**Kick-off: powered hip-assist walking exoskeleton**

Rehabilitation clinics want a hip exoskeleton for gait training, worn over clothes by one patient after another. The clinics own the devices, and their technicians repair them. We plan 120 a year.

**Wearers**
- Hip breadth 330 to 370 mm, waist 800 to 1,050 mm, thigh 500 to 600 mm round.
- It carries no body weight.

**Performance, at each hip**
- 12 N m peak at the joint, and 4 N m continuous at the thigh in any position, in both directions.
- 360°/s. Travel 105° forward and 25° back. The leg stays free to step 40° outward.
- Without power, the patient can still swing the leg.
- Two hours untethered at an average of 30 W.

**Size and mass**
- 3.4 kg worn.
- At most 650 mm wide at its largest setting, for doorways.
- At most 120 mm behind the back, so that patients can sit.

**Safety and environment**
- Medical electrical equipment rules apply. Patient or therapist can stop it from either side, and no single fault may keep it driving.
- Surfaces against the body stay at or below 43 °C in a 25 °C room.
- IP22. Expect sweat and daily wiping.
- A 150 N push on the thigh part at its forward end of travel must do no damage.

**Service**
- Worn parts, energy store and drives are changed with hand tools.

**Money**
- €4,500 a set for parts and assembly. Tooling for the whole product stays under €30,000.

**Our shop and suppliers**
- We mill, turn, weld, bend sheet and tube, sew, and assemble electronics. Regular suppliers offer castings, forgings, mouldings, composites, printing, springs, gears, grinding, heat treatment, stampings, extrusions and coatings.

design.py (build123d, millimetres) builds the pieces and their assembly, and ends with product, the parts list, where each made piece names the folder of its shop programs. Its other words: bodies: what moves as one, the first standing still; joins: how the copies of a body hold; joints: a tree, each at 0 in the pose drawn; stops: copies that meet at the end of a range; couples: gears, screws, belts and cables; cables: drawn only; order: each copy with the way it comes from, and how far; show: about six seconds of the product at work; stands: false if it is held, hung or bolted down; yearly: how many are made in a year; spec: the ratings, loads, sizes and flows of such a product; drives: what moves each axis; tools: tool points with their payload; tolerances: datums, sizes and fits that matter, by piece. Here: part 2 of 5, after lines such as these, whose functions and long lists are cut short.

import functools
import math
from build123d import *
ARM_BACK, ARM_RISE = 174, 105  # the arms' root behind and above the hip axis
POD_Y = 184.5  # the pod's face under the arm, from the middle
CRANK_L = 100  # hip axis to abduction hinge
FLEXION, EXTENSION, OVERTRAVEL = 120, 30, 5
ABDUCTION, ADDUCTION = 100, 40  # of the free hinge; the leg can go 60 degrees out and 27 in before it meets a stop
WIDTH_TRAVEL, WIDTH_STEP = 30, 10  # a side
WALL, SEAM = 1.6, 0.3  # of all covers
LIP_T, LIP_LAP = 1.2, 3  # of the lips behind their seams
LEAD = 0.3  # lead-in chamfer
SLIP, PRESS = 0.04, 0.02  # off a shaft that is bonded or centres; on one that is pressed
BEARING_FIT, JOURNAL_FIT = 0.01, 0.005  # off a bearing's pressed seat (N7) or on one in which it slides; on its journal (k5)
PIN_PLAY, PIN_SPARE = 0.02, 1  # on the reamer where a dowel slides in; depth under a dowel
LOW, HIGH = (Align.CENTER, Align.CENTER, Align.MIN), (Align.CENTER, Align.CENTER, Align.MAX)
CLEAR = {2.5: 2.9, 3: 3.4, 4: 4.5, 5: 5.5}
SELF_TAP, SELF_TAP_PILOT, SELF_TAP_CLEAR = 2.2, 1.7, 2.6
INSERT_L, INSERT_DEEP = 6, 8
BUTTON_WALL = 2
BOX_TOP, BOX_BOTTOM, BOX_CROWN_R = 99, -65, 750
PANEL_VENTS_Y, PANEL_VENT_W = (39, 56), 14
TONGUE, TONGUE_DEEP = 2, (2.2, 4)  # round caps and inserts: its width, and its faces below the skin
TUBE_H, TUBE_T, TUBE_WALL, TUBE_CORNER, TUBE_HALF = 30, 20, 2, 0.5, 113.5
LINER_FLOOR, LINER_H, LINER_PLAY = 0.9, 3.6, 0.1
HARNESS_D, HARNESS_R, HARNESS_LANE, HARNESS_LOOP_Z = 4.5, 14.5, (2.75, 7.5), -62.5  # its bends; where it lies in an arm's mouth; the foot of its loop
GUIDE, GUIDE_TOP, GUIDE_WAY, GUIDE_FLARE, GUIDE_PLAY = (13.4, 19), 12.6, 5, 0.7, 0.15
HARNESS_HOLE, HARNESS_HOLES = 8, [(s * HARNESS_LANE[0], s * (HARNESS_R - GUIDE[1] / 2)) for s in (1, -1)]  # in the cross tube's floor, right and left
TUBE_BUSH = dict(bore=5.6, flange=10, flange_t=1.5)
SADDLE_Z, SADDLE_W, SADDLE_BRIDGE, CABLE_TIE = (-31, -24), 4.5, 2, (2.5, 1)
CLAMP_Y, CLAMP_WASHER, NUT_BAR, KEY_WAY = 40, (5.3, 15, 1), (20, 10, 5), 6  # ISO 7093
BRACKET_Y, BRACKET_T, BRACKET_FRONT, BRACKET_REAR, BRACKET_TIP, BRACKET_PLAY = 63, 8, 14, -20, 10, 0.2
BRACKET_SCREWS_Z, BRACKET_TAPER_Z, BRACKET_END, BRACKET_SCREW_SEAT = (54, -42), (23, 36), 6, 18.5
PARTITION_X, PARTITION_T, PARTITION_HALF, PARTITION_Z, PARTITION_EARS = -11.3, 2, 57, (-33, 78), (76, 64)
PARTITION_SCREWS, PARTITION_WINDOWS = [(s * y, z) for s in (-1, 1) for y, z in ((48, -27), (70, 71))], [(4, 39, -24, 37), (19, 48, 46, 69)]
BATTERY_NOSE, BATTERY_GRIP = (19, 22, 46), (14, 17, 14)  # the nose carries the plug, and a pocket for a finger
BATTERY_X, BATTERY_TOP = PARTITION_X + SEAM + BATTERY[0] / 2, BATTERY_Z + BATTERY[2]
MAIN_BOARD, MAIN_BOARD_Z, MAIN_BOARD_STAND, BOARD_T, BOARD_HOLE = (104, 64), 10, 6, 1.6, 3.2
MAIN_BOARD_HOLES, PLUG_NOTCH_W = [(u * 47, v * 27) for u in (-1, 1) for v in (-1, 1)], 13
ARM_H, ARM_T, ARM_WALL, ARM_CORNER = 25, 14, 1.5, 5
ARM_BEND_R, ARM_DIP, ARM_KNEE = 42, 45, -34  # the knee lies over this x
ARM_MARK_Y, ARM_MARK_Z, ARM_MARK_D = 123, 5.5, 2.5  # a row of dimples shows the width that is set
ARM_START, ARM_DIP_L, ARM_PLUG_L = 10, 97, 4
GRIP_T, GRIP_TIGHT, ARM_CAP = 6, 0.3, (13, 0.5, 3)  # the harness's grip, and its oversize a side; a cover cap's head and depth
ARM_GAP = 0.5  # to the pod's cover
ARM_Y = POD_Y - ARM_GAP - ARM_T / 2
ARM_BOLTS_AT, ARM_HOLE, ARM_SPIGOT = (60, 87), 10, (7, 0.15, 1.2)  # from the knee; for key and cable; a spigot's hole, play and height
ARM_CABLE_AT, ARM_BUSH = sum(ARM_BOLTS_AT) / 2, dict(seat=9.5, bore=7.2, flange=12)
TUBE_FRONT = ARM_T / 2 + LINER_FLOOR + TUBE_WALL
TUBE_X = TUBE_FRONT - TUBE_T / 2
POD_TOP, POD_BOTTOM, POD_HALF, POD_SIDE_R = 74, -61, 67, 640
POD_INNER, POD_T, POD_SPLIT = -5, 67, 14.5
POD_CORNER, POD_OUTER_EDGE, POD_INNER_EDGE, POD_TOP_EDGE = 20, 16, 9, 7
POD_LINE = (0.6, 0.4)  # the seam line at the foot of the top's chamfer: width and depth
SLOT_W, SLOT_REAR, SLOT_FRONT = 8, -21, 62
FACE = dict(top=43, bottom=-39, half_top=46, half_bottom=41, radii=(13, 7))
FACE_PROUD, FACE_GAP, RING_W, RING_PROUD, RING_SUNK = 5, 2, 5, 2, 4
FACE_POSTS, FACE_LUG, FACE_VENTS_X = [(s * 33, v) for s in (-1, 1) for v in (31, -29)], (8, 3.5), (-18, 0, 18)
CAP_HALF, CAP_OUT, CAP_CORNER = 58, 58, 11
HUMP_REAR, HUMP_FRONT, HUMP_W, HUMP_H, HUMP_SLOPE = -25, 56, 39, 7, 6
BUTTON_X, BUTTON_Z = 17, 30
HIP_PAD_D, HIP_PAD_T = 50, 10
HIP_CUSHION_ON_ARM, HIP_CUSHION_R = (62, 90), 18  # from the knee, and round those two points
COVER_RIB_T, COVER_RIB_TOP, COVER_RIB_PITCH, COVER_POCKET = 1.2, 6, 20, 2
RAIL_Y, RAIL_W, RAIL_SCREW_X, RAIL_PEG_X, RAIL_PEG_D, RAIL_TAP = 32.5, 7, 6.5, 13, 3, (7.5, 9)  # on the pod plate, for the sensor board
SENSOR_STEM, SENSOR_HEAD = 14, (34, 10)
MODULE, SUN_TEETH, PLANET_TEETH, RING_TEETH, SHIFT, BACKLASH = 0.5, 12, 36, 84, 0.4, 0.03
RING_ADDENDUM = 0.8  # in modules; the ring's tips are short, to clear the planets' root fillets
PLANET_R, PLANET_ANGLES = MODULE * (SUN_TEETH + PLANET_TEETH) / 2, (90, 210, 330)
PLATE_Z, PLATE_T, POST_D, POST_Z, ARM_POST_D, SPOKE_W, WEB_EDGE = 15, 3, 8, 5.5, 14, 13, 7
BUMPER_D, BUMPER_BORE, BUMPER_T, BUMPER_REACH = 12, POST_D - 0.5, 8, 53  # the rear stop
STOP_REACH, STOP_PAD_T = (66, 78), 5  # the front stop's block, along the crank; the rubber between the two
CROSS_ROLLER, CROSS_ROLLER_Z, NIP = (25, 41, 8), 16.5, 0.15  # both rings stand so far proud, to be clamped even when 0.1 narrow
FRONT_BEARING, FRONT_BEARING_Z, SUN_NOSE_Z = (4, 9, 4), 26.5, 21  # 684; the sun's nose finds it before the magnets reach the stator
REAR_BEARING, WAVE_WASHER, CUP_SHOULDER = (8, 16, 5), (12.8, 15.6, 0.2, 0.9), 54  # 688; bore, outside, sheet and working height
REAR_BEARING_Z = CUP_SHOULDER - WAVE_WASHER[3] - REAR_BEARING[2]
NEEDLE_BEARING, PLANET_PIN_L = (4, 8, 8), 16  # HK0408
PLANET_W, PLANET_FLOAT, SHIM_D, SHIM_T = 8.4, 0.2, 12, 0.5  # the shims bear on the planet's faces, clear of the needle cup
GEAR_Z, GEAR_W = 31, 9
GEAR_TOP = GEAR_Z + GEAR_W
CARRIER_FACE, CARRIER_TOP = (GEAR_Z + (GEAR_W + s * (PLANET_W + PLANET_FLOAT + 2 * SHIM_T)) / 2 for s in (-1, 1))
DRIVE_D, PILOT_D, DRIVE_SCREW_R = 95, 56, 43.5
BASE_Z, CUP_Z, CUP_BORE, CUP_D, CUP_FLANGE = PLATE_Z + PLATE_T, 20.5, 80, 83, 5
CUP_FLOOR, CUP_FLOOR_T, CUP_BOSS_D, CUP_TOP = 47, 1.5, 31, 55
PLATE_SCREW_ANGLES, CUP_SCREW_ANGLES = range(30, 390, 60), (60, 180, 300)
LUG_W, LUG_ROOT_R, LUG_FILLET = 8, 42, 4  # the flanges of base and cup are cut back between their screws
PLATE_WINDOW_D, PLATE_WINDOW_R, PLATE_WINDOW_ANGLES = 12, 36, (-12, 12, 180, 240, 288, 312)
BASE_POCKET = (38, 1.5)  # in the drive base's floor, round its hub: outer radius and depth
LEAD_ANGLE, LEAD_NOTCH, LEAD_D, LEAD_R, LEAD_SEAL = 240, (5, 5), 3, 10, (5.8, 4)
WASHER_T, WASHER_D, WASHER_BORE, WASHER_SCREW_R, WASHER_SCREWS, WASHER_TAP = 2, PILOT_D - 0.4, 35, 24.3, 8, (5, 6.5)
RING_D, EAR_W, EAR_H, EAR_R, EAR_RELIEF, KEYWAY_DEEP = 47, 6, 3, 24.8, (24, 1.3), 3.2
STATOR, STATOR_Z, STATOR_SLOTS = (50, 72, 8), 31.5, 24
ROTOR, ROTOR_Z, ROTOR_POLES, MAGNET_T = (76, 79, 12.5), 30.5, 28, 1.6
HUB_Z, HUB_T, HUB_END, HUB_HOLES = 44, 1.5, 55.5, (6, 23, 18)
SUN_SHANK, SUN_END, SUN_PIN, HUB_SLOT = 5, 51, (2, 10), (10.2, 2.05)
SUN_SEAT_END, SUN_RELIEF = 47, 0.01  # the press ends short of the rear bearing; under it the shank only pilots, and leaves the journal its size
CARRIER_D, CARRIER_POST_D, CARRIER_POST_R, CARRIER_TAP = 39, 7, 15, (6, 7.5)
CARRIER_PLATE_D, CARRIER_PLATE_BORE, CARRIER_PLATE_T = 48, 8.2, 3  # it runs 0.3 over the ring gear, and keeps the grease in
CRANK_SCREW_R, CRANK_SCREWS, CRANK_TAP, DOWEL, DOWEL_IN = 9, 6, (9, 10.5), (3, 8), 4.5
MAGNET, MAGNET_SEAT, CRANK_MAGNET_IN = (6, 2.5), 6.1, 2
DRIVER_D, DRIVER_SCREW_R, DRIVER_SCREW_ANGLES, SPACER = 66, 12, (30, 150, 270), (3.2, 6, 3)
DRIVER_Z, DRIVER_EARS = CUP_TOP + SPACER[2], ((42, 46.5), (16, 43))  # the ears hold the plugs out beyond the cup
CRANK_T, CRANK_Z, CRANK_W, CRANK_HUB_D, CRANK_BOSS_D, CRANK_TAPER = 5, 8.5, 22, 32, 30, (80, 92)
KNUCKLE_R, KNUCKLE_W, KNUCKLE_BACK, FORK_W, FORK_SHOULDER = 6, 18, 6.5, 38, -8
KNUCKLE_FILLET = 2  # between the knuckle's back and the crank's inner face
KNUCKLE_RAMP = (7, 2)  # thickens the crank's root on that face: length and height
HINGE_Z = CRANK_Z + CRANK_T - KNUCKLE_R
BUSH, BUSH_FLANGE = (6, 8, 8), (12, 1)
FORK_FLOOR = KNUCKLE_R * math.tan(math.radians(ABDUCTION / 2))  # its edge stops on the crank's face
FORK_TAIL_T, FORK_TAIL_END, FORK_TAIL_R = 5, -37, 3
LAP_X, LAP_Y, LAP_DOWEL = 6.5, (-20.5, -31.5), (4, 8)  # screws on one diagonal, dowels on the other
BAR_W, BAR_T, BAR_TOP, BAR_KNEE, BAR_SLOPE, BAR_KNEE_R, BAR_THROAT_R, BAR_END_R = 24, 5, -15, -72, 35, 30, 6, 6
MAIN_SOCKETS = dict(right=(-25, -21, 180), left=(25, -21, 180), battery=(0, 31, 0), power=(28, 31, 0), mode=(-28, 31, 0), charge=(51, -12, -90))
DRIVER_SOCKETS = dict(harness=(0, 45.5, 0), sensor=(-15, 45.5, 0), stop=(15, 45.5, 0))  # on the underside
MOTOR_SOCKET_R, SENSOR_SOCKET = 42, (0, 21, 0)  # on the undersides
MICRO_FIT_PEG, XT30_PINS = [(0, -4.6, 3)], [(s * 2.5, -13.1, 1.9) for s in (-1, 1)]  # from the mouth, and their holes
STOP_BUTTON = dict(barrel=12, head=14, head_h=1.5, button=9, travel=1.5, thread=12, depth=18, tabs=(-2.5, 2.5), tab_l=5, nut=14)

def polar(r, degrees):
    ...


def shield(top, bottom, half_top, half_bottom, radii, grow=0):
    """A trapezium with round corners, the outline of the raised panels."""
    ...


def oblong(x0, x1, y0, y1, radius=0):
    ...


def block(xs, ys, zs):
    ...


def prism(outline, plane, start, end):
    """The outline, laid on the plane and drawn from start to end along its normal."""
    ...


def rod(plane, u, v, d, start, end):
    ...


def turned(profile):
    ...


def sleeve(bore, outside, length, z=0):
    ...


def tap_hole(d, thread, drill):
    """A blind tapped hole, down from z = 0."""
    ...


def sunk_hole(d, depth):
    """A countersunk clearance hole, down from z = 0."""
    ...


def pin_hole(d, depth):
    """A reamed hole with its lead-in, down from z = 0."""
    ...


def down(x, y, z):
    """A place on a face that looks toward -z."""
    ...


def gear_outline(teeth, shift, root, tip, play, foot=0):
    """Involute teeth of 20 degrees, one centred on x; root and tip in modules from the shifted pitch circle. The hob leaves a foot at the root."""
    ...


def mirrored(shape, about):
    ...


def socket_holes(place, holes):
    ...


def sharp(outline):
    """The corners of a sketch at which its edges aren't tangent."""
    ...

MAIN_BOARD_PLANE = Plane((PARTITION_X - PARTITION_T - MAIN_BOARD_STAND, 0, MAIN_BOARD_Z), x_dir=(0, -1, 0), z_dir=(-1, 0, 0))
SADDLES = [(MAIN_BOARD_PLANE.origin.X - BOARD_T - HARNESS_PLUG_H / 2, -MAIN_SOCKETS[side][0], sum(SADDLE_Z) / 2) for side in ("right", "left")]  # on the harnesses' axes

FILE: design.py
def make_partition():
    """The battery well's rear wall, which carries the main board."""
    with BuildPart() as partition:
        with BuildSketch(Plane.YZ.offset(PARTITION_X)) as outline:
            add(oblong(-PARTITION_HALF, PARTITION_HALF, *PARTITION_Z))
            add(oblong(-PARTITION_EARS[0], PARTITION_EARS[0], PARTITION_EARS[1], PARTITION_Z[1]))
            fillet(outline.vertices(), 6)
            add([oblong(*sorted((s * y0, s * y1)), z0, z1, 5) for y0, y1, z0, z1 in PARTITION_WINDOWS for s in (-1, 1)], mode=Mode.SUBTRACT)
        extrude(amount=-PARTITION_T)
        for u, v in MAIN_BOARD_HOLES:
            add(rod(MAIN_BOARD_PLANE, u, v, 8, -MAIN_BOARD_STAND, 0))
            add(rod(MAIN_BOARD_PLANE, u, v, 4, -INSERT_DEEP + 1, 0), mode=Mode.SUBTRACT)
        for x, y, z in SADDLES:  # a harness is tied down on each, just under its plug
            top, (w, t) = x + HARNESS_D / 2, CABLE_TIE
            add(block((top, PARTITION_X), (y - SADDLE_W / 2, y + SADDLE_W / 2), SADDLE_Z))
            add(block((top + SADDLE_BRIDGE, top + SADDLE_BRIDGE + t + 1), (y - SADDLE_W, y + SADDLE_W), (z - w / 2 - SEAM, z + w / 2 + SEAM)), mode=Mode.SUBTRACT)
        add([rod(Plane.YZ, y, z, CLEAR[3], -20, 0) for y, z in PARTITION_SCREWS], mode=Mode.SUBTRACT)
        nose = BATTERY_NOSE[1] / 2 + 0.5
        add(prism(oblong(-nose, nose, BATTERY_TOP - BATTERY_NOSE[2] - 1, BOX_TOP, 2), Plane.YZ, -20, 0), mode=Mode.SUBTRACT)  # the pack's nose slides down here
    return partition.part


def make_main_board():
    with BuildPart() as board:
        with BuildSketch() as outline:
            Rectangle(*MAIN_BOARD)
            for u, v, _ in (MAIN_SOCKETS["right"], MAIN_SOCKETS["left"]):  # the harness plugs lie in these notches
                add(oblong(u - PLUG_NOTCH_W / 2, u + PLUG_NOTCH_W / 2, -MAIN_BOARD[1], v - 1), mode=Mode.SUBTRACT)
            fillet(outline.vertices(), 2)
            with Locations(*MAIN_BOARD_HOLES):
                Circle(BOARD_HOLE / 2, mode=Mode.SUBTRACT)
            for name, holes in dict(right=MICRO_FIT_PEG, left=MICRO_FIT_PEG, battery=XT30_PINS).items():
                add(socket_holes(MAIN_SOCKETS[name], holes), mode=Mode.SUBTRACT)
        extrude(amount=BOARD_T)
    return board.part


# ================================================================ frame
def clamp_slots(width=CLEAR[5], beyond=5 / 2):
    """One a side, in y and z, over the way of the clamp screw. In the cross tube their ends stop the width setting."""
    return [oblong(*sorted((s * (CLAMP_Y - beyond), s * (CLAMP_Y + WIDTH_TRAVEL + beyond))), -width / 2, width / 2, width) for s in (-1, 1)]


def make_cross_tube():
    """Joins the arms and carries the torque between the two drives."""
    with BuildPart() as tube:
        with BuildSketch(Plane.XZ):
            with Locations((TUBE_X, 0)):
                RectangleRounded(TUBE_T, TUBE_H, TUBE_CORNER)
                Rectangle(TUBE_T - 2 * TUBE_WALL, TUBE_H - 2 * TUBE_WALL, mode=Mode.SUBTRACT)
        extrude(amount=TUBE_HALF, both=True)
        add([prism(slot, Plane.YZ, 0, TUBE_FRONT) for slot in clamp_slots()], mode=Mode.SUBTRACT)
        add([rod(Plane.XY, x, y, HARNESS_HOLE, -TUBE_H, 0) for x, y in HARNESS_HOLES], mode=Mode.SUBTRACT)  # the harnesses leave here
    return tube.part


def make_cable_guide():
    """Stands in the cross tube between the arms, keyed by the liners. Each harness comes up from the far side, and slides through its own curved way into its arm."""
    (lane, high), end, foot = HARNESS_LANE, GUIDE[1] / 2, TUBE_WALL - TUBE_H / 2
    with BuildPart(mode=Mode.PRIVATE) as way:
        with BuildSketch(Plane.YZ.offset(lane)):
            for grow, mode in ((GUIDE_WAY / 2, Mode.ADD), (-GUIDE_WAY / 2, Mode.SUBTRACT)):
                add(oblong(-100, HARNESS_R - end + grow, -100, high + grow, HARNESS_R + grow), mode=mode)
            add([oblong(-200, -end - 1, -200, 200), oblong(-200, 200, -200, foot - 1)], mode=Mode.SUBTRACT)
        extrude(amount=GUIDE_WAY / 2 - 0.15, both=True)
    with BuildPart() as guide:
        add(prism(oblong(-GUIDE[0] / 2, GUIDE[0] / 2, -end, end, 0.5), Plane.XY, foot, GUIDE_TOP))
        with PolarLocations(0, 2):
            add(way.part, mode=Mode.SUBTRACT)
        chamfer([edge for mouth in guide.faces().sort_by(Axis.Z)[0].inner_wires() for edge in mouth.edges()], GUIDE_FLARE)  # the mouths are flared
    return guide.part


def make_tube_bush():
    """Lines a harness's hole in the cross tube, and ends just under the guide."""
    bore, outside, flange, mouth, tip = TUBE_BUSH["bore"] / 2, (HARNESS_HOLE - SEAM) / 2, TUBE_BUSH["flange"] / 2, -TUBE_BUSH["flange_t"], TUBE_WALL - GUIDE_PLAY
    with BuildPart() as bush:
        add(turned([(bore, mouth, GUIDE_FLARE), (flange, mouth), (flange, 0), (outside, 0), (outside, tip, LEAD), (bore, tip, LEAD)]))
    return bush.part


def make_cable_grip():
    """A rubber plug. Pressed into an arm's mouth it closes on the harness, so that the arm draws the loop and pushes it back, and no pull reaches the pod."""
    with BuildPart() as grip:
        with BuildSketch():
            RectangleRounded(ARM_T - 2 * (ARM_WALL - GRIP_TIGHT), ARM_H - 2 * (ARM_WALL - GRIP_TIGHT), ARM_CORNER - ARM_WALL + GRIP_TIGHT)
            with Locations(HARNESS_LANE):
                Circle(HARNESS_D / 2, mode=Mode.SUBTRACT)
        extrude(amount=GRIP_T)
    return grip.part


def liner_outline():
    half = TUBE_H / 2 - TUBE_WALL - LINER_PLAY
    with BuildSketch(mode=Mode.PRIVATE) as outline:
        Rectangle(2 * TUBE_HALF, 2 * half)
        with Locations((0, -half), (0, half)):  # these key the cable guide
            RectangleRounded(GUIDE[1] + 2 * GUIDE_PLAY, 2 * ARM_CORNER, 2.2, mode=Mode.SUBTRACT)
        add(clamp_slots(KEY_WAY, KEY_WAY / 2 + 0.5), mode=Mode.SUBTRACT)
    return outline.sketch


def make_liner():
    """One lies before the arms and one behind them. They fill the tube's corners, so that the arms slide on plastic and can't twist."""
    with BuildPart() as liner:
        extrude(liner_outline(), amount=LINER_H)
        with BuildSketch(Plane.YZ):
            with Locations((0, LINER_FLOOR + ARM_T / 2)):
                RectangleRounded(ARM_H + 2 * LINER_PLAY, ARM_T, ARM_CORNER)
        extrude(amount=TUBE_HALF, both=True, mode=Mode.SUBTRACT)
    return liner.part


def make_bracket():
    """Bonded round the cross tube; its feet take the drives' torque to the base beside the belt's screws. Drawn in x and z of the box."""
    (spine, neck), tip = BRACKET_TAPER_Z, BRACKET_FRONT - BRACKET_TIP
    top, bottom = BRACKET_SCREWS_Z[0] + BRACKET_END, BRACKET_SCREWS_Z[1] - BRACKET_END
    way = CLAMP_WASHER[1] / 2 + 0.5
    with BuildPart() as bracket:
        with BuildSketch() as outline:
            Polygon((BRACKET_FRONT, bottom), (BRACKET_FRONT, top), (tip, top), (tip, neck), (BRACKET_REAR, spine), (BRACKET_REAR, -spine), (tip, -neck), (tip, bottom),
                    align=None)
            add(oblong(0, BRACKET_FRONT, -way, way), mode=Mode.SUBTRACT)  # for the clamp screw and its washer
            fillet([v for v in outline.vertices() if abs(v.Y) > way + 1], 2)
            with Locations((TUBE_X, 0)):
                RectangleRounded(TUBE_T + 2 * BRACKET_PLAY, TUBE_H + 2 * BRACKET_PLAY, TUBE_CORNER + BRACKET_PLAY, mode=Mode.SUBTRACT)
        extrude(amount=BRACKET_T)
        add([rod(Plane.YZ, z, BRACKET_T / 2, 4, tip, BRACKET_FRONT) for z in BRACKET_SCREWS_Z], mode=Mode.SUBTRACT)
    return bracket.part


def on_dip(s):
    """The point of the arm's last run, s from the knee, in the pod's x and y."""
    return ARM_KNEE + polar(s, -ARM_DIP)[0], ARM_RISE + polar(s, -ARM_DIP)[1]


KNEE_CUT = ARM_BEND_R * math.tan(math.radians(ARM_DIP / 2))
ARM_RUNS = (ARM_Y - ARM_BEND_R - ARM_START, ARM_BACK + ARM_KNEE - ARM_BEND_R - KNEE_CUT, ARM_DIP_L - KNEE_CUT)
POD_IN_BOX = Plane((ARM_BACK, -POD_Y, -ARM_RISE), x_dir=(1, 0, 0), z_dir=(0, -1, 0))


def arm_holes():
    """Mouth, direction and diameter of each hole through one wall of the right arm."""
    outer = lambda s: POD_IN_BOX.from_local_coords((*on_dip(s), -ARM_GAP))
    holes = [(Vector(ARM_T / 2, -CLAMP_Y, 0), Vector(-1, 0, 0), CLEAR[5])]
    holes += [(outer(s), Vector(0, 1, 0), ARM_SPIGOT[0]) for s in ARM_BOLTS_AT] + [(outer(ARM_CABLE_AT), Vector(0, 1, 0), ARM_HOLE)]
    return holes + [(outer(s) + Vector(0, ARM_T, 0), Vector(0, -1, 0), ARM_HOLE) for s in ARM_BOLTS_AT]


ARM_MARKS = [Vector(-ARM_T / 2, step - ARM_MARK_Y, ARM_MARK_Z) for step in range(0, WIDTH_TRAVEL + 1, WIDTH_STEP)]
ARM_MARK_DEEP = ARM_MARK_D / 2 * math.tan(math.radians(31))  # a drill's point


@functools.cache
def make_right_arm():
    with BuildPart() as arm:
        with BuildSketch(Plane.XZ.offset(ARM_START)) as section:
            RectangleRounded(ARM_T, ARM_H, ARM_CORNER)
            RectangleRounded(ARM_T - 2 * ARM_WALL, ARM_H - 2 * ARM_WALL, ARM_CORNER - ARM_WALL, mode=Mode.SUBTRACT)
        with BuildLine() as path:
            run = Line((0, -ARM_START, 0), (0, -ARM_START - ARM_RUNS[0], 0))
            bend = TangentArc(run @ 1, (ARM_BEND_R, -ARM_Y, 0), tangent=run % 1)
            run = Line(bend @ 1, bend @ 1 + Vector(ARM_RUNS[1], 0, 0))
            knee = TangentArc(run @ 1, POD_IN_BOX.from_local_coords((*on_dip(KNEE_CUT), ARM_Y - POD_Y)), tangent=run % 1)  # the tube's one bend radius
            Line(knee @ 1, knee @ 1 + knee % 1 * ARM_RUNS[2])
        sweep(path=path.wire())
        add([Solid.make_cylinder(d / 2, ARM_WALL + 1, Plane(mouth, z_dir=way)) for mouth, way, d in arm_holes()], mode=Mode.SUBTRACT)
        add([Solid.make_cone(ARM_MARK_D / 2, 0, ARM_MARK_DEEP, Plane(mark, z_dir=(1, 0, 0))) for mark in ARM_MARKS], mode=Mode.SUBTRACT)
    return arm.part


def make_left_arm():
    return mirrored(make_right_arm(), Plane.XZ)


def make_arm_plug():
    with BuildPart() as plug:
        with BuildSketch():
            RectangleRounded(ARM_H, ARM_T, ARM_CORNER)
        extrude(amount=ARM_PLUG_L)
        fillet(plug.edges().group_by(Axis.Z)[-1], ARM_PLUG_L - 1)
        with BuildSketch():
            RectangleRounded(ARM_H - 2 * ARM_WALL - SEAM, ARM_T - 2 * ARM_WALL - SEAM, ARM_CORNER - ARM_WALL)
        extrude(amount=-ARM_PLUG_L)
        chamfer(plug.edges().group_by(Axis.Z)[0], 0.6)
    return plug.part


def make_arm_bush():
    """Lines the harness's way from the arm through the pod plate's post, in the pod's z."""
    bore, outside, tip = ARM_BUSH["bore"] / 2, (ARM_BUSH["seat"] - SEAM) / 2, -ARM_GAP - ARM_WALL - 0.3
    with BuildPart() as bush:
        add(turned([(bore, tip, 0.4), (outside, tip, LEAD), (outside, BASE_Z), (ARM_BUSH["flange"] / 2, BASE_Z), (ARM_BUSH["flange"] / 2, BASE_Z + 1.2),
                    (bore, BASE_Z + 1.2, 0.6)]))
    return bush.part


def make_nut_bar():
    with BuildPart() as bar:
        Box(*NUT_BAR, align=HIGH)
        Hole(5 / 2)
    return bar.part


# ================================================================ pod
def stop_place(angle, side, reach, gap):
    """The middle of a post that stands gap off the crank's flank when the leg is angle forward of hanging."""
    along, off = polar(reach, angle - 90), polar((CRANK_W + POST_D) / 2 + gap, angle - 90 + side * 90)
    return round(along[0] + off[0], 1), round(along[1] + off[1], 1)


BUMPER_AT = stop_place(-EXTENSION - OVERTRAVEL, -1, BUMPER_REACH, (BUMPER_D - POST_D) / 2)
STOP_L, STOP_TURN = STOP_REACH[1] - STOP_REACH[0], FLEXION + OVERTRAVEL - 90
STOP_AT = Location(stop_place(FLEXION + OVERTRAVEL, 1, STOP_REACH[1], STOP_PAD_T), STOP_TURN) * Pos(-STOP_L / 2, 0)  # the middle of the front stop's block
POD_SCREWS, POD_SCREW_SEAT = [BUMPER_AT, (-46, 54), tuple((STOP_AT * Pos(STOP_L / 2, 0)).position)[:2]], 3.5
CAP_PLANE = Plane((0, POD_TOP, 0), x_dir=(-1, 0, 0), z_dir=(0, 1, 0))  # its y is the pod's z


def cap_outline(grow=0):
    return oblong(-CAP_HALF - grow, CAP_HALF + grow, -20, CAP_OUT + grow, CAP_CORNER + grow)


def post_outlines(grow=0):
    """The plate's two round posts, and the front stop's block."""
    r = POST_D / 2 + grow
    with BuildSketch(mode=Mode.PRIVATE) as posts:
        with Locations(*POD_SCREWS[:-1]):
            Circle(r)
        with Locations(STOP_AT):
            SlotCenterToCenter(STOP_L, 2 * r)
    return posts.sketch


def arm_post_outline(grow=0):
    with BuildSketch(mode=Mode.PRIVATE) as outline:
        with Locations(on_dip(ARM_CABLE_AT)):
            SlotCenterToCenter(ARM_BOLTS_AT[1] - ARM_BOLTS_AT[0], ARM_POST_D + 2 * grow, rotation=-ARM_DIP)
    return outline.sketch


@functools.cache
def pod_skin(inset=0):
    with BuildPart(mode=Mode.PRIVATE) as skin:
        with BuildSketch(Plane.XY.offset(POD_INNER + inset)) as side:
            add(oblong(-2 * POD_HALF, 2 * POD_HALF, POD_BOTTOM + inset, POD_TOP - inset))
            for s in (-1, 1):  # the flanks sweep in toward the bottom
                with Locations(Location((s * (POD_HALF - POD_SIDE_R), POD_TOP), 90)):
                    Circle(POD_SIDE_R - inset, mode=Mode.INTERSECT)
            fillet(side.vertices().group_by(Axis.Y)[0], POD_CORNER - inset)
        extrude(amount=POD_T - POD_INNER - 2 * inset)
        rim = lambda level: skin.edges().group_by(Axis.Z)[level].sort_by(Axis.Y)[:-1]
        fillet(rim(-1), POD_OUTER_EDGE - inset)
        fillet(rim(0), POD_INNER_EDGE - inset)
        chamfer(skin.faces().sort_by(Axis.Y)[-1].edges(), POD_TOP_EDGE - 0.6 * inset)
    return skin.part


@functools.cache
def pod_line():
    width, deep = POD_LINE
    foot = POD_TOP - POD_TOP_EDGE - 0.5
    return block((-100, 100), (foot - width, foot), (POD_INNER + POD_INNER_EDGE, 100)) - pod_skin(deep)


def face_vents(low, high):
    """They pass the lower run of the panel's rim and of the upstand, and so face down."""
    return [block((x - PANEL_VENT_W / 2, x + PANEL_VENT_W / 2), (FACE["bottom"] - 1, FACE["bottom"] + 4), (low, high)) for x in FACE_VENTS_X]

@functools.cache
def make_right_pod_shell():
    ledge, (lug_w, lug_t) = POD_T - RING_SUNK, FACE_LUG
    lugs = [oblong(*sorted((x - math.copysign(4, x), math.copysign(2 * POD_HALF, x))), y - lug_w / 2, y + lug_w / 2, 3) for x, y in FACE_POSTS]
    with BuildPart(mode=Mode.PRIVATE) as room:
        add(pod_skin(WALL))
        add(prism(cap_outline(TONGUE + 1.5), CAP_PLANE, -TONGUE_DEEP[1] - 1.5, 0), mode=Mode.SUBTRACT)
        add(prism(shield(**FACE, grow=FACE_GAP + RING_W + WALL), Plane.XY, ledge - WALL, POD_T), mode=Mode.SUBTRACT)
        add([prism(lug, Plane.XY, ledge - lug_t, POD_T) for lug in lugs], mode=Mode.SUBTRACT)
        add([rod(Plane.XY, x, y, 8, BASE_Z, POD_T) for x, y in POD_SCREWS], mode=Mode.SUBTRACT)
    with BuildPart() as shell:
        add(pod_skin())
        add([room.part, pod_line()], mode=Mode.SUBTRACT)
        split(bisect_by=Plane.XY.offset(POD_SPLIT), keep=Keep.TOP)
        add(prism(cap_outline(SEAM), CAP_PLANE, -TONGUE_DEEP[1] - 2, 1), mode=Mode.SUBTRACT)
        # the cap's tongue lies on this groove's floor, bedded in MS polymer all round: bond and rain seal in one
        add(prism(cap_outline(TONGUE + SEAM), CAP_PLANE, -TONGUE_DEEP[1], -TONGUE_DEEP[0] + SEAM), mode=Mode.SUBTRACT)
        add(prism(shield(**FACE, grow=FACE_GAP + RING_W + SEAM), Plane.XY, ledge, POD_T + 1), mode=Mode.SUBTRACT)
        add(prism(shield(**FACE, grow=-WALL - SEAM) - shield(**FACE, grow=-WALL - SEAM - LIP_T), Plane.XY, ledge, POD_T + 1))  # an upstand inside the panel's rim
        add(face_vents(ledge + 1.5, POD_T + 1), mode=Mode.SUBTRACT)
        with BuildSketch(Plane.XY.offset(ledge)):  # open within it, but for four lugs
            add(shield(**FACE, grow=-WALL - SEAM - LIP_T))
            add(lugs, mode=Mode.SUBTRACT)
            with Locations(*FACE_POSTS):
                Circle(SELF_TAP_CLEAR / 2)
        extrude(amount=-lug_t, mode=Mode.SUBTRACT)
        add([rod(Plane.XY, x, y, 4, BASE_Z, BASE_Z + INSERT_DEEP) for x, y in POD_SCREWS], mode=Mode.SUBTRACT)
    return shell.part


def make_left_pod_shell():
    return mirrored(make_right_pod_shell(), Plane.YZ)


@functools.cache
def make_right_pod_cover():
    """The half toward the wearer, with the crank's slot and a trough for the arm."""
    def trough(grow):
        half = ARM_H / 2 + 0.7 + grow
        return prism(Location(on_dip(0), -ARM_DIP) * oblong(0, ARM_DIP_L + ARM_PLUG_L + 0.7 + grow, -half, half, 3 + grow), Plane.XY, POD_INNER - 1, grow)

    with BuildPart(mode=Mode.PRIVATE) as ribs:  # they take the hip's load to the plate's posts, and stay clear of the sensor board and its lead
        with BuildSketch(Plane.XY.offset(POD_INNER)):
            with PolarLocations(0, 3):
                with GridLocations(COVER_RIB_PITCH, 1, 8, 1):
                    Rectangle(COVER_RIB_T, 4 * POD_HALF)
        extrude(amount=COVER_RIB_TOP - POD_INNER)
        add(pod_skin(WALL / 2), mode=Mode.INTERSECT)
        lane, head = (COVER_RIB_PITCH - COVER_RIB_T) / 2, SENSOR_HEAD[0] / 2 + COVER_POCKET
        add([block((-lane, lane), (-lane, RAIL_Y), (0, POD_SPLIT)), block((-lane - COVER_RIB_PITCH, head), (RAIL_Y - 7, RAIL_Y + 21), (0, POD_SPLIT)),
             block((-lane, lane), (SENSOR_SOCKET[1] - 7, RAIL_Y + 21), (POD_INNER, POD_SPLIT)), prism(arm_post_outline(2), Plane.XY, 0, POD_SPLIT)], mode=Mode.SUBTRACT)
    with BuildPart(mode=Mode.PRIVATE) as lip:  # behind the seam, along the top and down the rear flank
        band = lambda top: [block((4 - CAP_HALF, CAP_HALF - 4), (POD_TOP - 8, POD_TOP), (POD_SPLIT - 3, top)), block((-100, 0), (SLOT_REAR + 3, POD_TOP - 7), (POD_SPLIT - 3, top))]
        add([piece & pod_skin(WALL + SEAM) for piece in band(POD_SPLIT + LIP_LAP)] + [piece & pod_skin(WALL / 2) for piece in band(POD_SPLIT - SEAM)])
        add(pod_skin(WALL + SEAM + LIP_T), mode=Mode.SUBTRACT)
    with BuildPart() as cover:
        add(pod_skin())
        add([pod_skin(WALL) - trough(WALL), pod_line()], mode=Mode.SUBTRACT)
        split(bisect_by=Plane.XY.offset(POD_SPLIT - SEAM), keep=Keep.BOTTOM)
        slot_z = (POD_SPLIT - SLOT_W, POD_SPLIT + 3)
        add(prism(oblong(-100, SLOT_REAR, *slot_z, 2.5), Plane.YZ, -100, 0), mode=Mode.SUBTRACT)
        add(prism(oblong(-100, SLOT_FRONT, *slot_z, 2.5), Plane.YZ, 0, 100), mode=Mode.SUBTRACT)
        add([ribs.part, lip.part])
        add([prism(boss, Plane.XY, POD_INNER + 1, POST_Z + 1) & pod_skin(WALL / 2) for boss in post_outlines(1.5).faces()])  # each boss is centred on a post of the plate
        add(prism(post_outlines(SEAM), Plane.XY, POST_Z, POST_Z + 2), mode=Mode.SUBTRACT)
        for x, y in POD_SCREWS:
            add([rod(Plane.XY, x, y, CLEAR[3], 0, POST_Z), rod(Plane.XY, x, y, 6.4, POD_INNER - 1, POD_SCREW_SEAT)], mode=Mode.SUBTRACT)
        add([trough(0), prism(arm_post_outline(0.4), Plane.XY, -1, POD_SPLIT)], mode=Mode.SUBTRACT)
    return cover.part


def make_left_pod_cover():
    return mirrored(make_right_pod_cover(), Plane.YZ)


@functools.cache
def make_right_pod_cap():
    def hump(inset, base):
        foot = oblong(-HUMP_FRONT + inset, -HUMP_REAR - inset, POD_SPLIT + 0.3 + inset, POD_SPLIT + HUMP_W - inset, 7)
        top = oblong(-HUMP_FRONT + HUMP_SLOPE / 2 + inset, -HUMP_REAR - HUMP_SLOPE - inset, POD_SPLIT + 1 + inset, POD_SPLIT + HUMP_W - HUMP_SLOPE / 2 - inset, 6)
        return Solid.make_loft([CAP_PLANE.offset(base) * foot.wire(), CAP_PLANE.offset(HUMP_H - inset) * top.wire()], ruled=True)

    with BuildPart() as cap:
        add(hump(0, 0))
        fillet(cap.edges().group_by(Axis.Y)[-1], 2)
        add(prism(cap_outline(), CAP_PLANE, -TONGUE_DEEP[1], 0))
        add(prism(cap_outline(TONGUE), CAP_PLANE, -TONGUE_DEEP[1], -TONGUE_DEEP[0]))
        split(bisect_by=Plane.XY.offset(POD_SPLIT), keep=Keep.TOP)
        add(prism(oblong(3 - CAP_HALF, CAP_HALF - 3, 0, CAP_OUT - 3, CAP_CORNER - 3), CAP_PLANE, -TONGUE_DEEP[1], -WALL), mode=Mode.SUBTRACT)
        add(hump(BUTTON_WALL, -WALL), mode=Mode.SUBTRACT)
        add(rod(CAP_PLANE, -BUTTON_X, BUTTON_Z, STOP_BUTTON["barrel"] + 0.3, 0, HUMP_H), mode=Mode.SUBTRACT)
    return cap.part


def make_left_pod_cap():
    return mirrored(make_right_pod_cap(), Plane.YZ)


def make_pod_ring():
    with BuildPart() as ring:
        add(prism(shield(**FACE, grow=FACE_GAP + RING_W), Plane.XY, POD_T - RING_SUNK, POD_T + RING_PROUD))
        fillet(ring.edges().group_by(Axis.Z)[-1], RING_W - 1.5)
        add(prism(shield(**FACE, grow=FACE_GAP), Plane.XY, 0, POD_T + 10), mode=Mode.SUBTRACT)
    return ring.part


def make_pod_panel():
    foot, top = POD_T - RING_SUNK, POD_T + FACE_PROUD
    with BuildPart() as panel:
        add(prism(shield(**FACE), Plane.XY, foot + SEAM, top))
        fillet(panel.edges().group_by(Axis.Z)[-1], 2.5)
        add(prism(shield(**FACE, grow=-WALL), Plane.XY, 0, top - WALL), mode=Mode.SUBTRACT)
        add(face_vents(foot, POD_T + 1), mode=Mode.SUBTRACT)
        for x, y in FACE_POSTS:
            add(rod(Plane.XY, x, y, 6, foot, top - 1))
            add(rod(Plane.XY, x, y, SELF_TAP_PILOT, foot, foot + 7), mode=Mode.SUBTRACT)
    return panel.part


def make_hip_pad():
    """Brings the cover level with the arm's inner face."""
    with BuildPart() as pad:
        Cylinder(HIP_PAD_D / 2, HIP_PAD_T, align=LOW)
    return pad.part


def make_hip_cushion():
    """Lies over the pad and over the arm's end, up to the belt's edge, and keeps the metal and its warmth off the hip. Turned over, it fits the left side."""
    corners = [polar(HIP_PAD_D / 2 - HIP_CUSHION_R + 3, a) for a in (180, 270)] + [on_dip(s) for s in HIP_CUSHION_ON_ARM[::-1]]
    with BuildPart() as cushion:
        with BuildSketch():
            Polygon(*corners, align=None)
            offset(amount=HIP_CUSHION_R)
        extrude(amount=HIP_PAD_T)
    return cushion.part


SENSOR_BOARD_Z = POST_Z - BOARD_T
SENSOR_SCREWS, SENSOR_PEGS = ([(s * x, RAIL_Y) for s in (-1, 1)] for x in (RAIL_SCREW_X, RAIL_PEG_X))


def sensor_outline():
    with BuildSketch(mode=Mode.PRIVATE) as outline:
        add(oblong(-SENSOR_STEM / 2, SENSOR_STEM / 2, -SENSOR_STEM / 2, RAIL_Y))
        with Locations((0, RAIL_Y)):
            Rectangle(*SENSOR_HEAD)
        fillet(outline.vertices(), COVER_POCKET + 0.5)
    return outline.sketch


def make_sensor_board():
    """Reaches from the pod plate's rail to the hip axis, where its chip lies 1.3 from the crank's magnet."""
    with BuildPart() as board:
        with BuildSketch():
            add(sensor_outline())
            with Locations(*SENSOR_SCREWS):
                Circle(BOARD_HOLE / 2, mode=Mode.SUBTRACT)
            with Locations(*SENSOR_PEGS):
                Circle((RAIL_PEG_D + 0.05) / 2, mode=Mode.SUBTRACT)
        extrude(amount=BOARD_T)
    return board.part


ARM_TAP, SPIGOT_Z = (11.5, 14), -ARM_GAP - ARM_SPIGOT[2]
PILOT_Z, DOWEL_SEAT = CROSS_ROLLER_Z + NIP, DOWEL[0] - PRESS  # the base's pilot and the carrier's journal end at this height
BASE_EAR_ANGLES = (0, 120, 240)
CARRIER_POST_ANGLES = [a + 60 for a in PLANET_ANGLES]
DOWELS = [(0, -CRANK_SCREW_R), (0, CRANK_SCREW_R)]
PIN_FOOT = CARRIER_TOP + CARRIER_PLATE_T - PLANET_PIN_L
SEAT_TOP, FRONT_BEARING_TOP = CROSS_ROLLER_Z + CROSS_ROLLER[2], FRONT_BEARING_Z + FRONT_BEARING[2]
SUN_PIN_Z = HUB_Z + SUN_PIN[0] / 2

BASE_PROFILE = [(CROSS_ROLLER[1] / 2, PILOT_Z, LEAD), ((PILOT_D - SLIP) / 2, PILOT_Z, LEAD), ((PILOT_D - SLIP) / 2, BASE_Z), (DRIVE_D / 2, BASE_Z, LEAD),
                (DRIVE_D / 2, CUP_Z, LEAD),
                ((CUP_BORE - SLIP) / 2, CUP_Z), ((CUP_BORE - SLIP) / 2, CUP_Z + 1, LEAD), (BASE_POCKET[0], CUP_Z + 1),
                (BASE_POCKET[0], CUP_Z + 1 - BASE_POCKET[1]), (27, CUP_Z + 1 - BASE_POCKET[1]), (27, STATOR_Z, LEAD), ((STATOR[0] - SLIP) / 2, STATOR_Z),
                ((STATOR[0] - SLIP) / 2, GEAR_TOP, LEAD),
                (RING_D / 2, GEAR_TOP, LEAD), (RING_D / 2, GEAR_Z), (22, GEAR_Z), (22, SEAT_TOP + 1.5), (18, SEAT_TOP + 1.5), (18, SEAT_TOP),
                (CROSS_ROLLER[1] / 2, SEAT_TOP)]
CUP_PROFILE = [(CUP_BORE / 2, CUP_Z, LEAD), (DRIVE_D / 2, CUP_Z, LEAD), (DRIVE_D / 2, CUP_Z + CUP_FLANGE, LEAD), (CUP_D / 2, CUP_Z + CUP_FLANGE),
               (CUP_D / 2, CUP_FLOOR + CUP_FLOOR_T, 0.8),
               (CUP_BOSS_D / 2, CUP_FLOOR + CUP_FLOOR_T), (CUP_BOSS_D / 2, CUP_TOP, LEAD), (6.5, CUP_TOP), (6.5, CUP_SHOULDER),
               ((REAR_BEARING[1] + BEARING_FIT) / 2, CUP_SHOULDER), ((REAR_BEARING[1] + BEARING_FIT) / 2, CUP_FLOOR, 0.5), (CUP_BORE / 2, CUP_FLOOR)]
HUB_PROFILE = [(SUN_SHANK / 2, HUB_Z, LEAD), (36.5, HUB_Z), (36.5, GEAR_TOP + 0.5), ((ROTOR[0] - SLIP) / 2, GEAR_TOP + 0.5, LEAD),
               ((ROTOR[0] - SLIP) / 2, ROTOR_Z + ROTOR[2]), (ROTOR[1] / 2, ROTOR_Z + ROTOR[2]),
               (ROTOR[1] / 2, HUB_Z + HUB_T, 0.5), (7, HUB_Z + HUB_T), (7, CUP_FLOOR + 0.5, LEAD), (5, CUP_FLOOR + 0.5), (5, REAR_BEARING_Z),
               ((REAR_BEARING[0] + JOURNAL_FIT) / 2, REAR_BEARING_Z), ((REAR_BEARING[0] + JOURNAL_FIT) / 2, HUB_END, LEAD),
               (MAGNET_SEAT / 2, HUB_END), (MAGNET_SEAT / 2, HUB_END - MAGNET[1]), (SUN_SHANK / 2, HUB_END - MAGNET[1])]
CARRIER_PROFILE = [(0, PILOT_Z), ((CROSS_ROLLER[0] + JOURNAL_FIT) / 2, PILOT_Z, 0.5), ((CROSS_ROLLER[0] + JOURNAL_FIT) / 2, SEAT_TOP), (15.5, SEAT_TOP),
                   (15.5, FRONT_BEARING_Z), (CARRIER_D / 2, FRONT_BEARING_Z, LEAD), (CARRIER_D / 2, CARRIER_TOP),
                   (FRONT_BEARING[1] / 2 + 1, CARRIER_TOP), (FRONT_BEARING[1] / 2 + 1, CARRIER_FACE), ((FRONT_BEARING[1] - BEARING_FIT) / 2, CARRIER_FACE, LEAD),
                   ((FRONT_BEARING[1] - BEARING_FIT) / 2, FRONT_BEARING_Z), (3.5, FRONT_BEARING_Z), (3.5, SUN_NOSE_Z - 1), (0, SUN_NOSE_Z - 1)]
SUN_TIP, PLANET_TIP = MODULE * (SUN_TEETH / 2 + 1 + SHIFT), MODULE * (PLANET_TEETH / 2 + 1 - SHIFT)
SUN_JOURNAL = FRONT_BEARING[0] - BEARING_FIT  # it slides in, so that no press goes through the balls; the wave washer holds it on its shoulder
SUN_PROFILE = [(0, SUN_NOSE_Z), (SUN_JOURNAL / 2, SUN_NOSE_Z, 0.6), (SUN_JOURNAL / 2, FRONT_BEARING_TOP), (SUN_SHANK / 2, FRONT_BEARING_TOP),
               (SUN_SHANK / 2, GEAR_Z), (SUN_TIP, GEAR_Z, LEAD), (SUN_TIP, GEAR_TOP, LEAD),
               ((SUN_SHANK + PRESS) / 2, GEAR_TOP), ((SUN_SHANK + PRESS) / 2, SUN_SEAT_END),
               ((SUN_SHANK - SUN_RELIEF) / 2, SUN_SEAT_END), ((SUN_SHANK - SUN_RELIEF) / 2, SUN_END, LEAD), (0, SUN_END)]
PLANET_BORE, PLANET_PIN_SEAT = NEEDLE_BEARING[1] - BEARING_FIT, NEEDLE_BEARING[0] - PRESS
PLANET_PROFILE = [(PLANET_BORE / 2, -PLANET_W / 2, LEAD), (PLANET_TIP, -PLANET_W / 2, LEAD), (PLANET_TIP, PLANET_W / 2, LEAD), (PLANET_BORE / 2, PLANET_W / 2, LEAD)]


@functools.cache
def make_right_pod_plate():
    """Carries the drive on the arm's end; its posts hold the covers, two of them stop the crank, and its rail carries the sensor board."""
    with BuildPart() as plate:
        with BuildSketch(Plane.XY.offset(PLATE_Z)) as outline:
            Circle(DRIVE_D / 2)
            for x, y in POD_SCREWS[:-1]:
                with Locations(Location((x / 2, y / 2), math.degrees(math.atan2(y, x)))):
                    SlotCenterToCenter(math.hypot(x, y), SPOKE_W)
            web = Polygon((WEB_EDGE, 0), POD_SCREWS[-1], on_dip(ARM_BOLTS_AT[0]), (-WEB_EDGE, DRIVE_D / 2 - WEB_EDGE - 2), align=None, mode=Mode.PRIVATE)
            add(offset(web, WEB_EDGE, mode=Mode.PRIVATE))  # under the arm post and the front stop
            fillet(sharp(outline), 3.2)
        extrude(amount=PLATE_T)
        add(prism(arm_post_outline(), Plane.XY, -ARM_GAP, PLATE_Z))
        add([rod(Plane.XY, *on_dip(s), ARM_SPIGOT[0] - ARM_SPIGOT[1], SPIGOT_Z, 0) for s in ARM_BOLTS_AT])  # they stand in the arm's holes and take the torque
        add(rod(Plane.XY, *on_dip(ARM_CABLE_AT), ARM_BUSH["seat"], -1, BASE_Z), mode=Mode.SUBTRACT)
        add(prism(post_outlines(), Plane.XY, POST_Z, PLATE_Z))
        add([rod(Plane.XY, x, y, CLEAR[3], 0, BASE_Z) for x, y in POD_SCREWS], mode=Mode.SUBTRACT)
        with BuildSketch(Plane.XY.offset(POST_Z)):
            with Locations((0, RAIL_Y)):
                SlotCenterToCenter(2 * RAIL_PEG_X, RAIL_W)
        extrude(amount=PLATE_Z - POST_Z)
        add([rod(Plane.XY, x, y, RAIL_PEG_D - SLIP, SENSOR_BOARD_Z, POST_Z) for x, y in SENSOR_PEGS])
        with Locations(*[down(x, y, POST_Z) for x, y in SENSOR_SCREWS]):
            add(tap_hole(3, *RAIL_TAP), mode=Mode.SUBTRACT)
        add([rod(Plane.XY, *polar(PLATE_WINDOW_R, a), PLATE_WINDOW_D, PLATE_Z, BASE_Z) for a in PLATE_WINDOW_ANGLES], mode=Mode.SUBTRACT)
        with Locations((0, 0, BASE_Z)):
            add(pin_hole(PILOT_D, PLATE_T), mode=Mode.SUBTRACT)
        with Locations(*[down(*polar(DRIVE_SCREW_R, a), PLATE_Z) for a in PLATE_SCREW_ANGLES]):
            add(sunk_hole(3, PLATE_T), mode=Mode.SUBTRACT)
        with Locations(*[down(*on_dip(s), SPIGOT_Z) for s in ARM_BOLTS_AT]):
            add(tap_hole(5, *ARM_TAP), mode=Mode.SUBTRACT)
    return plate.part


def make_left_pod_plate():
    return mirrored(make_right_pod_plate(), Plane.YZ)


def make_bumper():
    with BuildPart() as bumper:
        add(sleeve(BUMPER_BORE, BUMPER_D, BUMPER_T))
    return bumper.part


def make_stop_pad():
    """NBR of 90 Shore A, stretched over the front stop's block; its thick side meets the crank."""
    half, wall = (STOP_L + POST_D) / 2, (BUMPER_D - POST_D) / 2
    with BuildPart() as pad:
        with BuildSketch() as outline:
            add(oblong(-half - wall, half + wall, -POST_D / 2 - STOP_PAD_T, POST_D / 2 + wall))
            fillet(outline.vertices().group_by(Axis.Y)[-1], BUMPER_D / 2)
            fillet(outline.vertices().group_by(Axis.Y)[0], wall)
            SlotCenterToCenter(STOP_L, BUMPER_BORE, mode=Mode.SUBTRACT)
        extrude(amount=BUMPER_T)
    return pad.part


def washer_screws():
    return [polar(WASHER_SCREW_R, 360 * k / WASHER_SCREWS) for k in range(WASHER_SCREWS)]


def crank_screws():
    return [polar(CRANK_SCREW_R, 360 * k / CRANK_SCREWS) for k in range(CRANK_SCREWS)]


def flange_outline():
    """A lug at each screw, and a wider one round the leads' notch."""
    with BuildSketch(mode=Mode.PRIVATE) as outline:
        Circle(LUG_ROOT_R)
        for angle, width in [(a, LUG_W) for a in (*PLATE_SCREW_ANGLES, *CUP_SCREW_ANGLES)] + [(LEAD_ANGLE, LUG_W + 2)]:
            add(oblong(0, DRIVE_D / 2 + 1, -width / 2, width / 2), rotation=angle)
        fillet([v for v in sharp(outline) if math.hypot(v.X, v.Y) < DRIVE_D / 2], LUG_FILLET)
    return outline.sketch


def make_drive_base():
    """Seats the crossed roller bearing, the ring gear inside its hub and the stator round it."""
    with BuildPart() as base:
        add(turned(BASE_PROFILE))
        extrude(flange_outline(), amount=CUP_TOP, mode=Mode.INTERSECT)
        with Locations(*[Location((0, 0, GEAR_TOP), a) * Pos(RING_D / 2, 0) for a in BASE_EAR_ANGLES]):  # keyways for the ring gear's ears
            Box(8, EAR_W, KEYWAY_DEEP, align=HIGH, mode=Mode.SUBTRACT)
        with Locations(*[down(x, y, PILOT_Z) for x, y in washer_screws()]):
            add(tap_hole(2.5, *WASHER_TAP), mode=Mode.SUBTRACT)
        with Locations(*[down(*polar(DRIVE_SCREW_R, a), BASE_Z) for a in CUP_SCREW_ANGLES]):
            add(sunk_hole(2.5, CUP_Z - BASE_Z), mode=Mode.SUBTRACT)
        add([rod(Plane.XY, *polar(DRIVE_SCREW_R, a), CLEAR[3], BASE_Z, CUP_Z) for a in PLATE_SCREW_ANGLES], mode=Mode.SUBTRACT)
    return base.part


def make_drive_cup():
    with BuildPart() as cup:
        add(turned(CUP_PROFILE))
        extrude(flange_outline(), amount=CUP_TOP, mode=Mode.INTERSECT)
        for d, angles in ((3, PLATE_SCREW_ANGLES), (2.5, CUP_SCREW_ANGLES)):
            add([rod(Plane.XY, *polar(DRIVE_SCREW_R, a), d, CUP_Z, CUP_Z + CUP_FLANGE) for a in angles], mode=Mode.SUBTRACT)
        add([rod(Plane.XY, x, y, 3, CUP_FLOOR, CUP_TOP) for x, y in DRIVER_HOLES], mode=Mode.SUBTRACT)
        with Locations(Location((0, 0, CUP_Z), LEAD_ANGLE) * Pos(DRIVE_SCREW_R, 0)):  # the motor's leads leave here
            Box(12, *LEAD_NOTCH, align=LOW, mode=Mode.SUBTRACT)
    return cup.part


def make_lead_seal():
    """Squeezed into the cup's notch, round the motor's leads."""
    with BuildPart() as seal:
        with BuildSketch():
            RectangleRounded(LEAD_SEAL[0], LEAD_SEAL[0], 0.5)
            Circle(LEAD_D / 2, mode=Mode.SUBTRACT)
        extrude(amount=LEAD_SEAL[1])
    return seal.part


def make_bearing_washer():
    with BuildPart() as washer:
        add(sleeve(WASHER_BORE, WASHER_D, WASHER_T))
        with Locations(*[down(x, y, 0) for x, y in washer_screws()]):
            add(sunk_hole(2.5, WASHER_T), mode=Mode.SUBTRACT)
    return washer.part


def ring_teeth():
    return gear_outline(RING_TEETH, -SHIFT, RING_ADDENDUM, 1.25, -BACKLASH).rotate(Axis.Z, 180 / RING_TEETH)


RING_BORE, RING_LEAD = MODULE * (RING_TEETH - 2 * (RING_ADDENDUM + SHIFT)), 0.6
RING_PROFILE = [(RING_BORE / 2, 0), ((RING_D - SLIP) / 2, 0, LEAD), ((RING_D - SLIP) / 2, GEAR_W - EAR_H), (EAR_R, GEAR_W - EAR_H), (EAR_R, GEAR_W),
                (RING_BORE / 2, GEAR_W, RING_LEAD)]


def ear_outline():
    """Three ears key the ring gear in the base; a relief at each flank clears the keyway's edge."""
    with BuildSketch(mode=Mode.PRIVATE) as outline:
        with PolarLocations(RING_D / 2, len(BASE_EAR_ANGLES)):
            Rectangle(6, EAR_W - SLIP)
        Circle(EAR_R, mode=Mode.INTERSECT)
        Circle((RING_D - SLIP) / 2)
        with Locations(*[Rot(0, 0, a) * Pos(EAR_RELIEF[0] + 0.5, s * ((EAR_W - SLIP) / 2 + EAR_RELIEF[1])) for a in BASE_EAR_ANGLES for s in (-1, 1)]):
            SlotCenterToCenter(2, 2 * EAR_RELIEF[1], mode=Mode.SUBTRACT)
    return outline.sketch


def make_ring_gear():
    with BuildPart() as ring:
        add(turned([(0, 0), *RING_PROFILE[1:3], (0, GEAR_W - EAR_H)]))
        add(prism(ear_outline(), Plane.XY, GEAR_W - EAR_H, GEAR_W))
        add(prism(ring_teeth(), Plane.XY, -1, GEAR_W + 1), mode=Mode.SUBTRACT)
        with Locations((0, 0, GEAR_W)):  # leads the planets in
            Cone(RING_BORE / 2 - 1, RING_BORE / 2 + RING_LEAD, RING_LEAD + 1, align=HIGH, mode=Mode.SUBTRACT)
    return ring.part


def make_sun():
    with BuildPart() as sun:
        add(turned(SUN_PROFILE))
        add(prism(gear_outline(SUN_TEETH, SHIFT, 1.25, 1.05, BACKLASH), Plane.XY, 0, HUB_END), mode=Mode.INTERSECT)
        add(rod(Plane.YZ, 0, SUN_PIN_Z, SUN_PIN[0], -5, 5), mode=Mode.SUBTRACT)
    return sun.part


def make_planet():
    with BuildPart() as planet:
        add(turned(PLANET_PROFILE))
        add(prism(gear_outline(PLANET_TEETH, -SHIFT, 1.25, 1.05, BACKLASH, foot=0.06), Plane.XY, -GEAR_W, GEAR_W), mode=Mode.INTERSECT)
    return planet.part


def make_carrier():
    """The drive's output: runs in the crossed roller bearing and takes the crank."""
    posts = [polar(CARRIER_POST_R, a) for a in CARRIER_POST_ANGLES]
    with BuildPart() as carrier:
        add(turned(CARRIER_PROFILE))
        split(bisect_by=Plane.XY.offset(CARRIER_FACE), keep=Keep.BOTTOM)
        add([rod(Plane.XY, x, y, CARRIER_POST_D, CARRIER_FACE, CARRIER_TOP) for x, y in posts])
        with Locations(*[(x, y, CARRIER_TOP) for x, y in posts]):
            add(tap_hole(3, *CARRIER_TAP), mode=Mode.SUBTRACT)
        with Locations(*[(*polar(PLANET_R, a), CARRIER_FACE) for a in PLANET_ANGLES]):
            add(pin_hole(PLANET_PIN_SEAT, CARRIER_FACE - PIN_FOOT + PIN_SPARE), mode=Mode.SUBTRACT)
        with Locations(*[down(x, y, PILOT_Z) for x, y in crank_screws()]):
            add(tap_hole(3, *CRANK_TAP), mode=Mode.SUBTRACT)
        with Locations(*[down(x, y, PILOT_Z) for x, y in DOWELS]):
            add(pin_hole(DOWEL_SEAT, DOWEL_IN + PIN_SPARE), mode=Mode.SUBTRACT)
    return carrier.part


def make_carrier_plate():
    with BuildPart() as plate:
        add(sleeve(CARRIER_PLATE_BORE, CARRIER_PLATE_D, CARRIER_PLATE_T))
        with Locations(*[(*polar(CARRIER_POST_R, a), CARRIER_PLATE_T) for a in CARRIER_POST_ANGLES]):
            add(sunk_hole(3, CARRIER_PLATE_T), mode=Mode.SUBTRACT)
        with Locations(*[down(*polar(PLANET_R, a), 0) for a in PLANET_ANGLES]):
            add(pin_hole(NEEDLE_BEARING[0] + PIN_PLAY, CARRIER_PLATE_T), mode=Mode.SUBTRACT)
    return plate.part


def make_rotor_hub():
    with BuildPart() as hub:
        add(turned(HUB_PROFILE))
        with PolarLocations(HUB_HOLES[1], HUB_HOLES[0]):
            Cylinder(HUB_HOLES[2] / 2, HUB_END, align=LOW, mode=Mode.SUBTRACT)
        with BuildSketch(Plane.XY.offset(HUB_Z)):  # the sun's cross pin drives in this slot
            SlotCenterToCenter(*HUB_SLOT)
        extrude(amount=SUN_PIN[0], mode=Mode.SUBTRACT)
    return hub.part


DRIVER_HOLES = [polar(DRIVER_SCREW_R, a) for a in DRIVER_SCREW_ANGLES]
DRIVER_SOCKETS["motor"] = (*polar(MOTOR_SOCKET_R, LEAD_ANGLE), LEAD_ANGLE - 90)


def make_driver_board():
    with BuildPart() as board:
        with BuildSketch() as outline:
            Circle(DRIVER_D / 2)
            for (w, reach), turn in zip(DRIVER_EARS, (0, LEAD_ANGLE - 90)):
                add(oblong(-w / 2, w / 2, 0, reach), rotation=turn)
            fillet(sharp(outline), 1.5)
            with Locations(*DRIVER_HOLES):
                Circle(BOARD_HOLE / 2, mode=Mode.SUBTRACT)
            for name in ("harness", "motor"):
                add(socket_holes(DRIVER_SOCKETS[name], MICRO_FIT_PEG), mode=Mode.SUBTRACT)
        extrude(amount=BOARD_T)
    return board.part


# ================================================================ thigh link
def on_heel(s):
    """Where the fork's floor lies at full adduction, s inward of its middle; in y and z from the hinge."""
    return tuple(a + b for a, b in zip(polar(FORK_FLOOR, 180 + ADDUCTION), polar(s, 270 + ADDUCTION)))


HEEL = [(-KNUCKLE_R, 0), on_heel(1), on_heel(KNUCKLE_R)]  # the knuckle's inner side; its outer side is round


def crank_outline():
    with BuildSketch(mode=Mode.PRIVATE) as outline:
        flank = [(CRANK_W / 2, 0), (CRANK_W / 2, -CRANK_TAPER[0]), (KNUCKLE_W / 2, -CRANK_TAPER[1]), (KNUCKLE_W / 2, -CRANK_L - KNUCKLE_R)]
        Polygon(*[(-x, y) for x, y in flank], *flank[::-1], align=None)
        Circle(CRANK_HUB_D / 2)
        fillet([v for v in outline.vertices() if -CRANK_L < v.Y < -1], 12)
    return outline.sketch

def make_crank():
    """In the pod's coordinates."""
    web, toe, (ramp, rise) = CRANK_Z - HINGE_Z, KNUCKLE_BACK + KNUCKLE_FILLET, KNUCKLE_RAMP
    with BuildPart() as crank:
        add(prism(crank_outline(), Plane.XY, CRANK_Z, CRANK_Z + CRANK_T))
        split(bisect_by=Plane.ZX.offset(-CRANK_L), keep=Keep.TOP)
        add(rod(Plane.XY, 0, 0, CRANK_BOSS_D, CRANK_Z + CRANK_T, CROSS_ROLLER_Z))  # clamps the bearing's inner ring
        with BuildSketch(Plane((0, -CRANK_L, HINGE_Z), x_dir=(0, 1, 0), z_dir=(1, 0, 0))):  # the knuckle, seen along the pin
            with BuildLine():
                back = Polyline(*HEEL, (KNUCKLE_BACK, HEEL[-1][1]), (KNUCKLE_BACK, web - rise - KNUCKLE_FILLET))
                root = TangentArc(back @ 1, (toe, web - rise), tangent=back % 1)
                Polyline(root @ 1, (toe + ramp, web), (toe + ramp, KNUCKLE_R), (0, KNUCKLE_R))
                CenterArc((0, 0), KNUCKLE_R, 90, 90)
            make_face()
        extrude(amount=KNUCKLE_W / 2, both=True)
        for s in (-1, 1):  # bush seats
            with Locations(Plane((s * KNUCKLE_W / 2, -CRANK_L, HINGE_Z), z_dir=(s, 0, 0)).location):
                add(pin_hole(BUSH[1], KNUCKLE_W / 2), mode=Mode.SUBTRACT)
        with Locations(*[down(x, y, CRANK_Z) for x, y in crank_screws()]):
            add(sunk_hole(3, CROSS_ROLLER_Z - CRANK_Z), mode=Mode.SUBTRACT)
        with Locations(*[(x, y, CROSS_ROLLER_Z) for x, y in DOWELS]):
            add(pin_hole(DOWEL[0] + PIN_PLAY, DOWEL[1] - DOWEL_IN + PIN_SPARE), mode=Mode.SUBTRACT)
        add(rod(Plane.XY, 0, 0, MAGNET_SEAT, CRANK_Z, CRANK_Z + CRANK_MAGNET_IN), mode=Mode.SUBTRACT)
    return crank.part


BAR_Z = KNUCKLE_R - BAR_T  # the bar's inner face; its outer one is flush with the fork
LAP_SCREWS, LAP_DOWELS = ([(s * LAP_X, LAP_Y[0]), (-s * LAP_X, LAP_Y[1])] for s in (1, -1))  # the dowels take the torque, the screws the prying
LAP_DOWEL_DEEP = LAP_DOWEL[1] - FORK_TAIL_T + 0.4  # blind in the bar


def fork_outline():
    """Seen from outside."""
    with BuildSketch(mode=Mode.PRIVATE) as outline:
        flank = [(FORK_W / 2, KNUCKLE_R), (FORK_W / 2, FORK_SHOULDER), (BAR_W / 2, BAR_TOP), (BAR_W / 2, FORK_TAIL_END)]
        Polygon(*[(-x, y) for x, y in flank], *flank[::-1], align=None)
        fillet([v for v in outline.vertices() if FORK_TAIL_END < v.Y < 0], 5)
        fillet(outline.vertices().group_by(Axis.Y)[0], FORK_TAIL_R)
    return outline.sketch
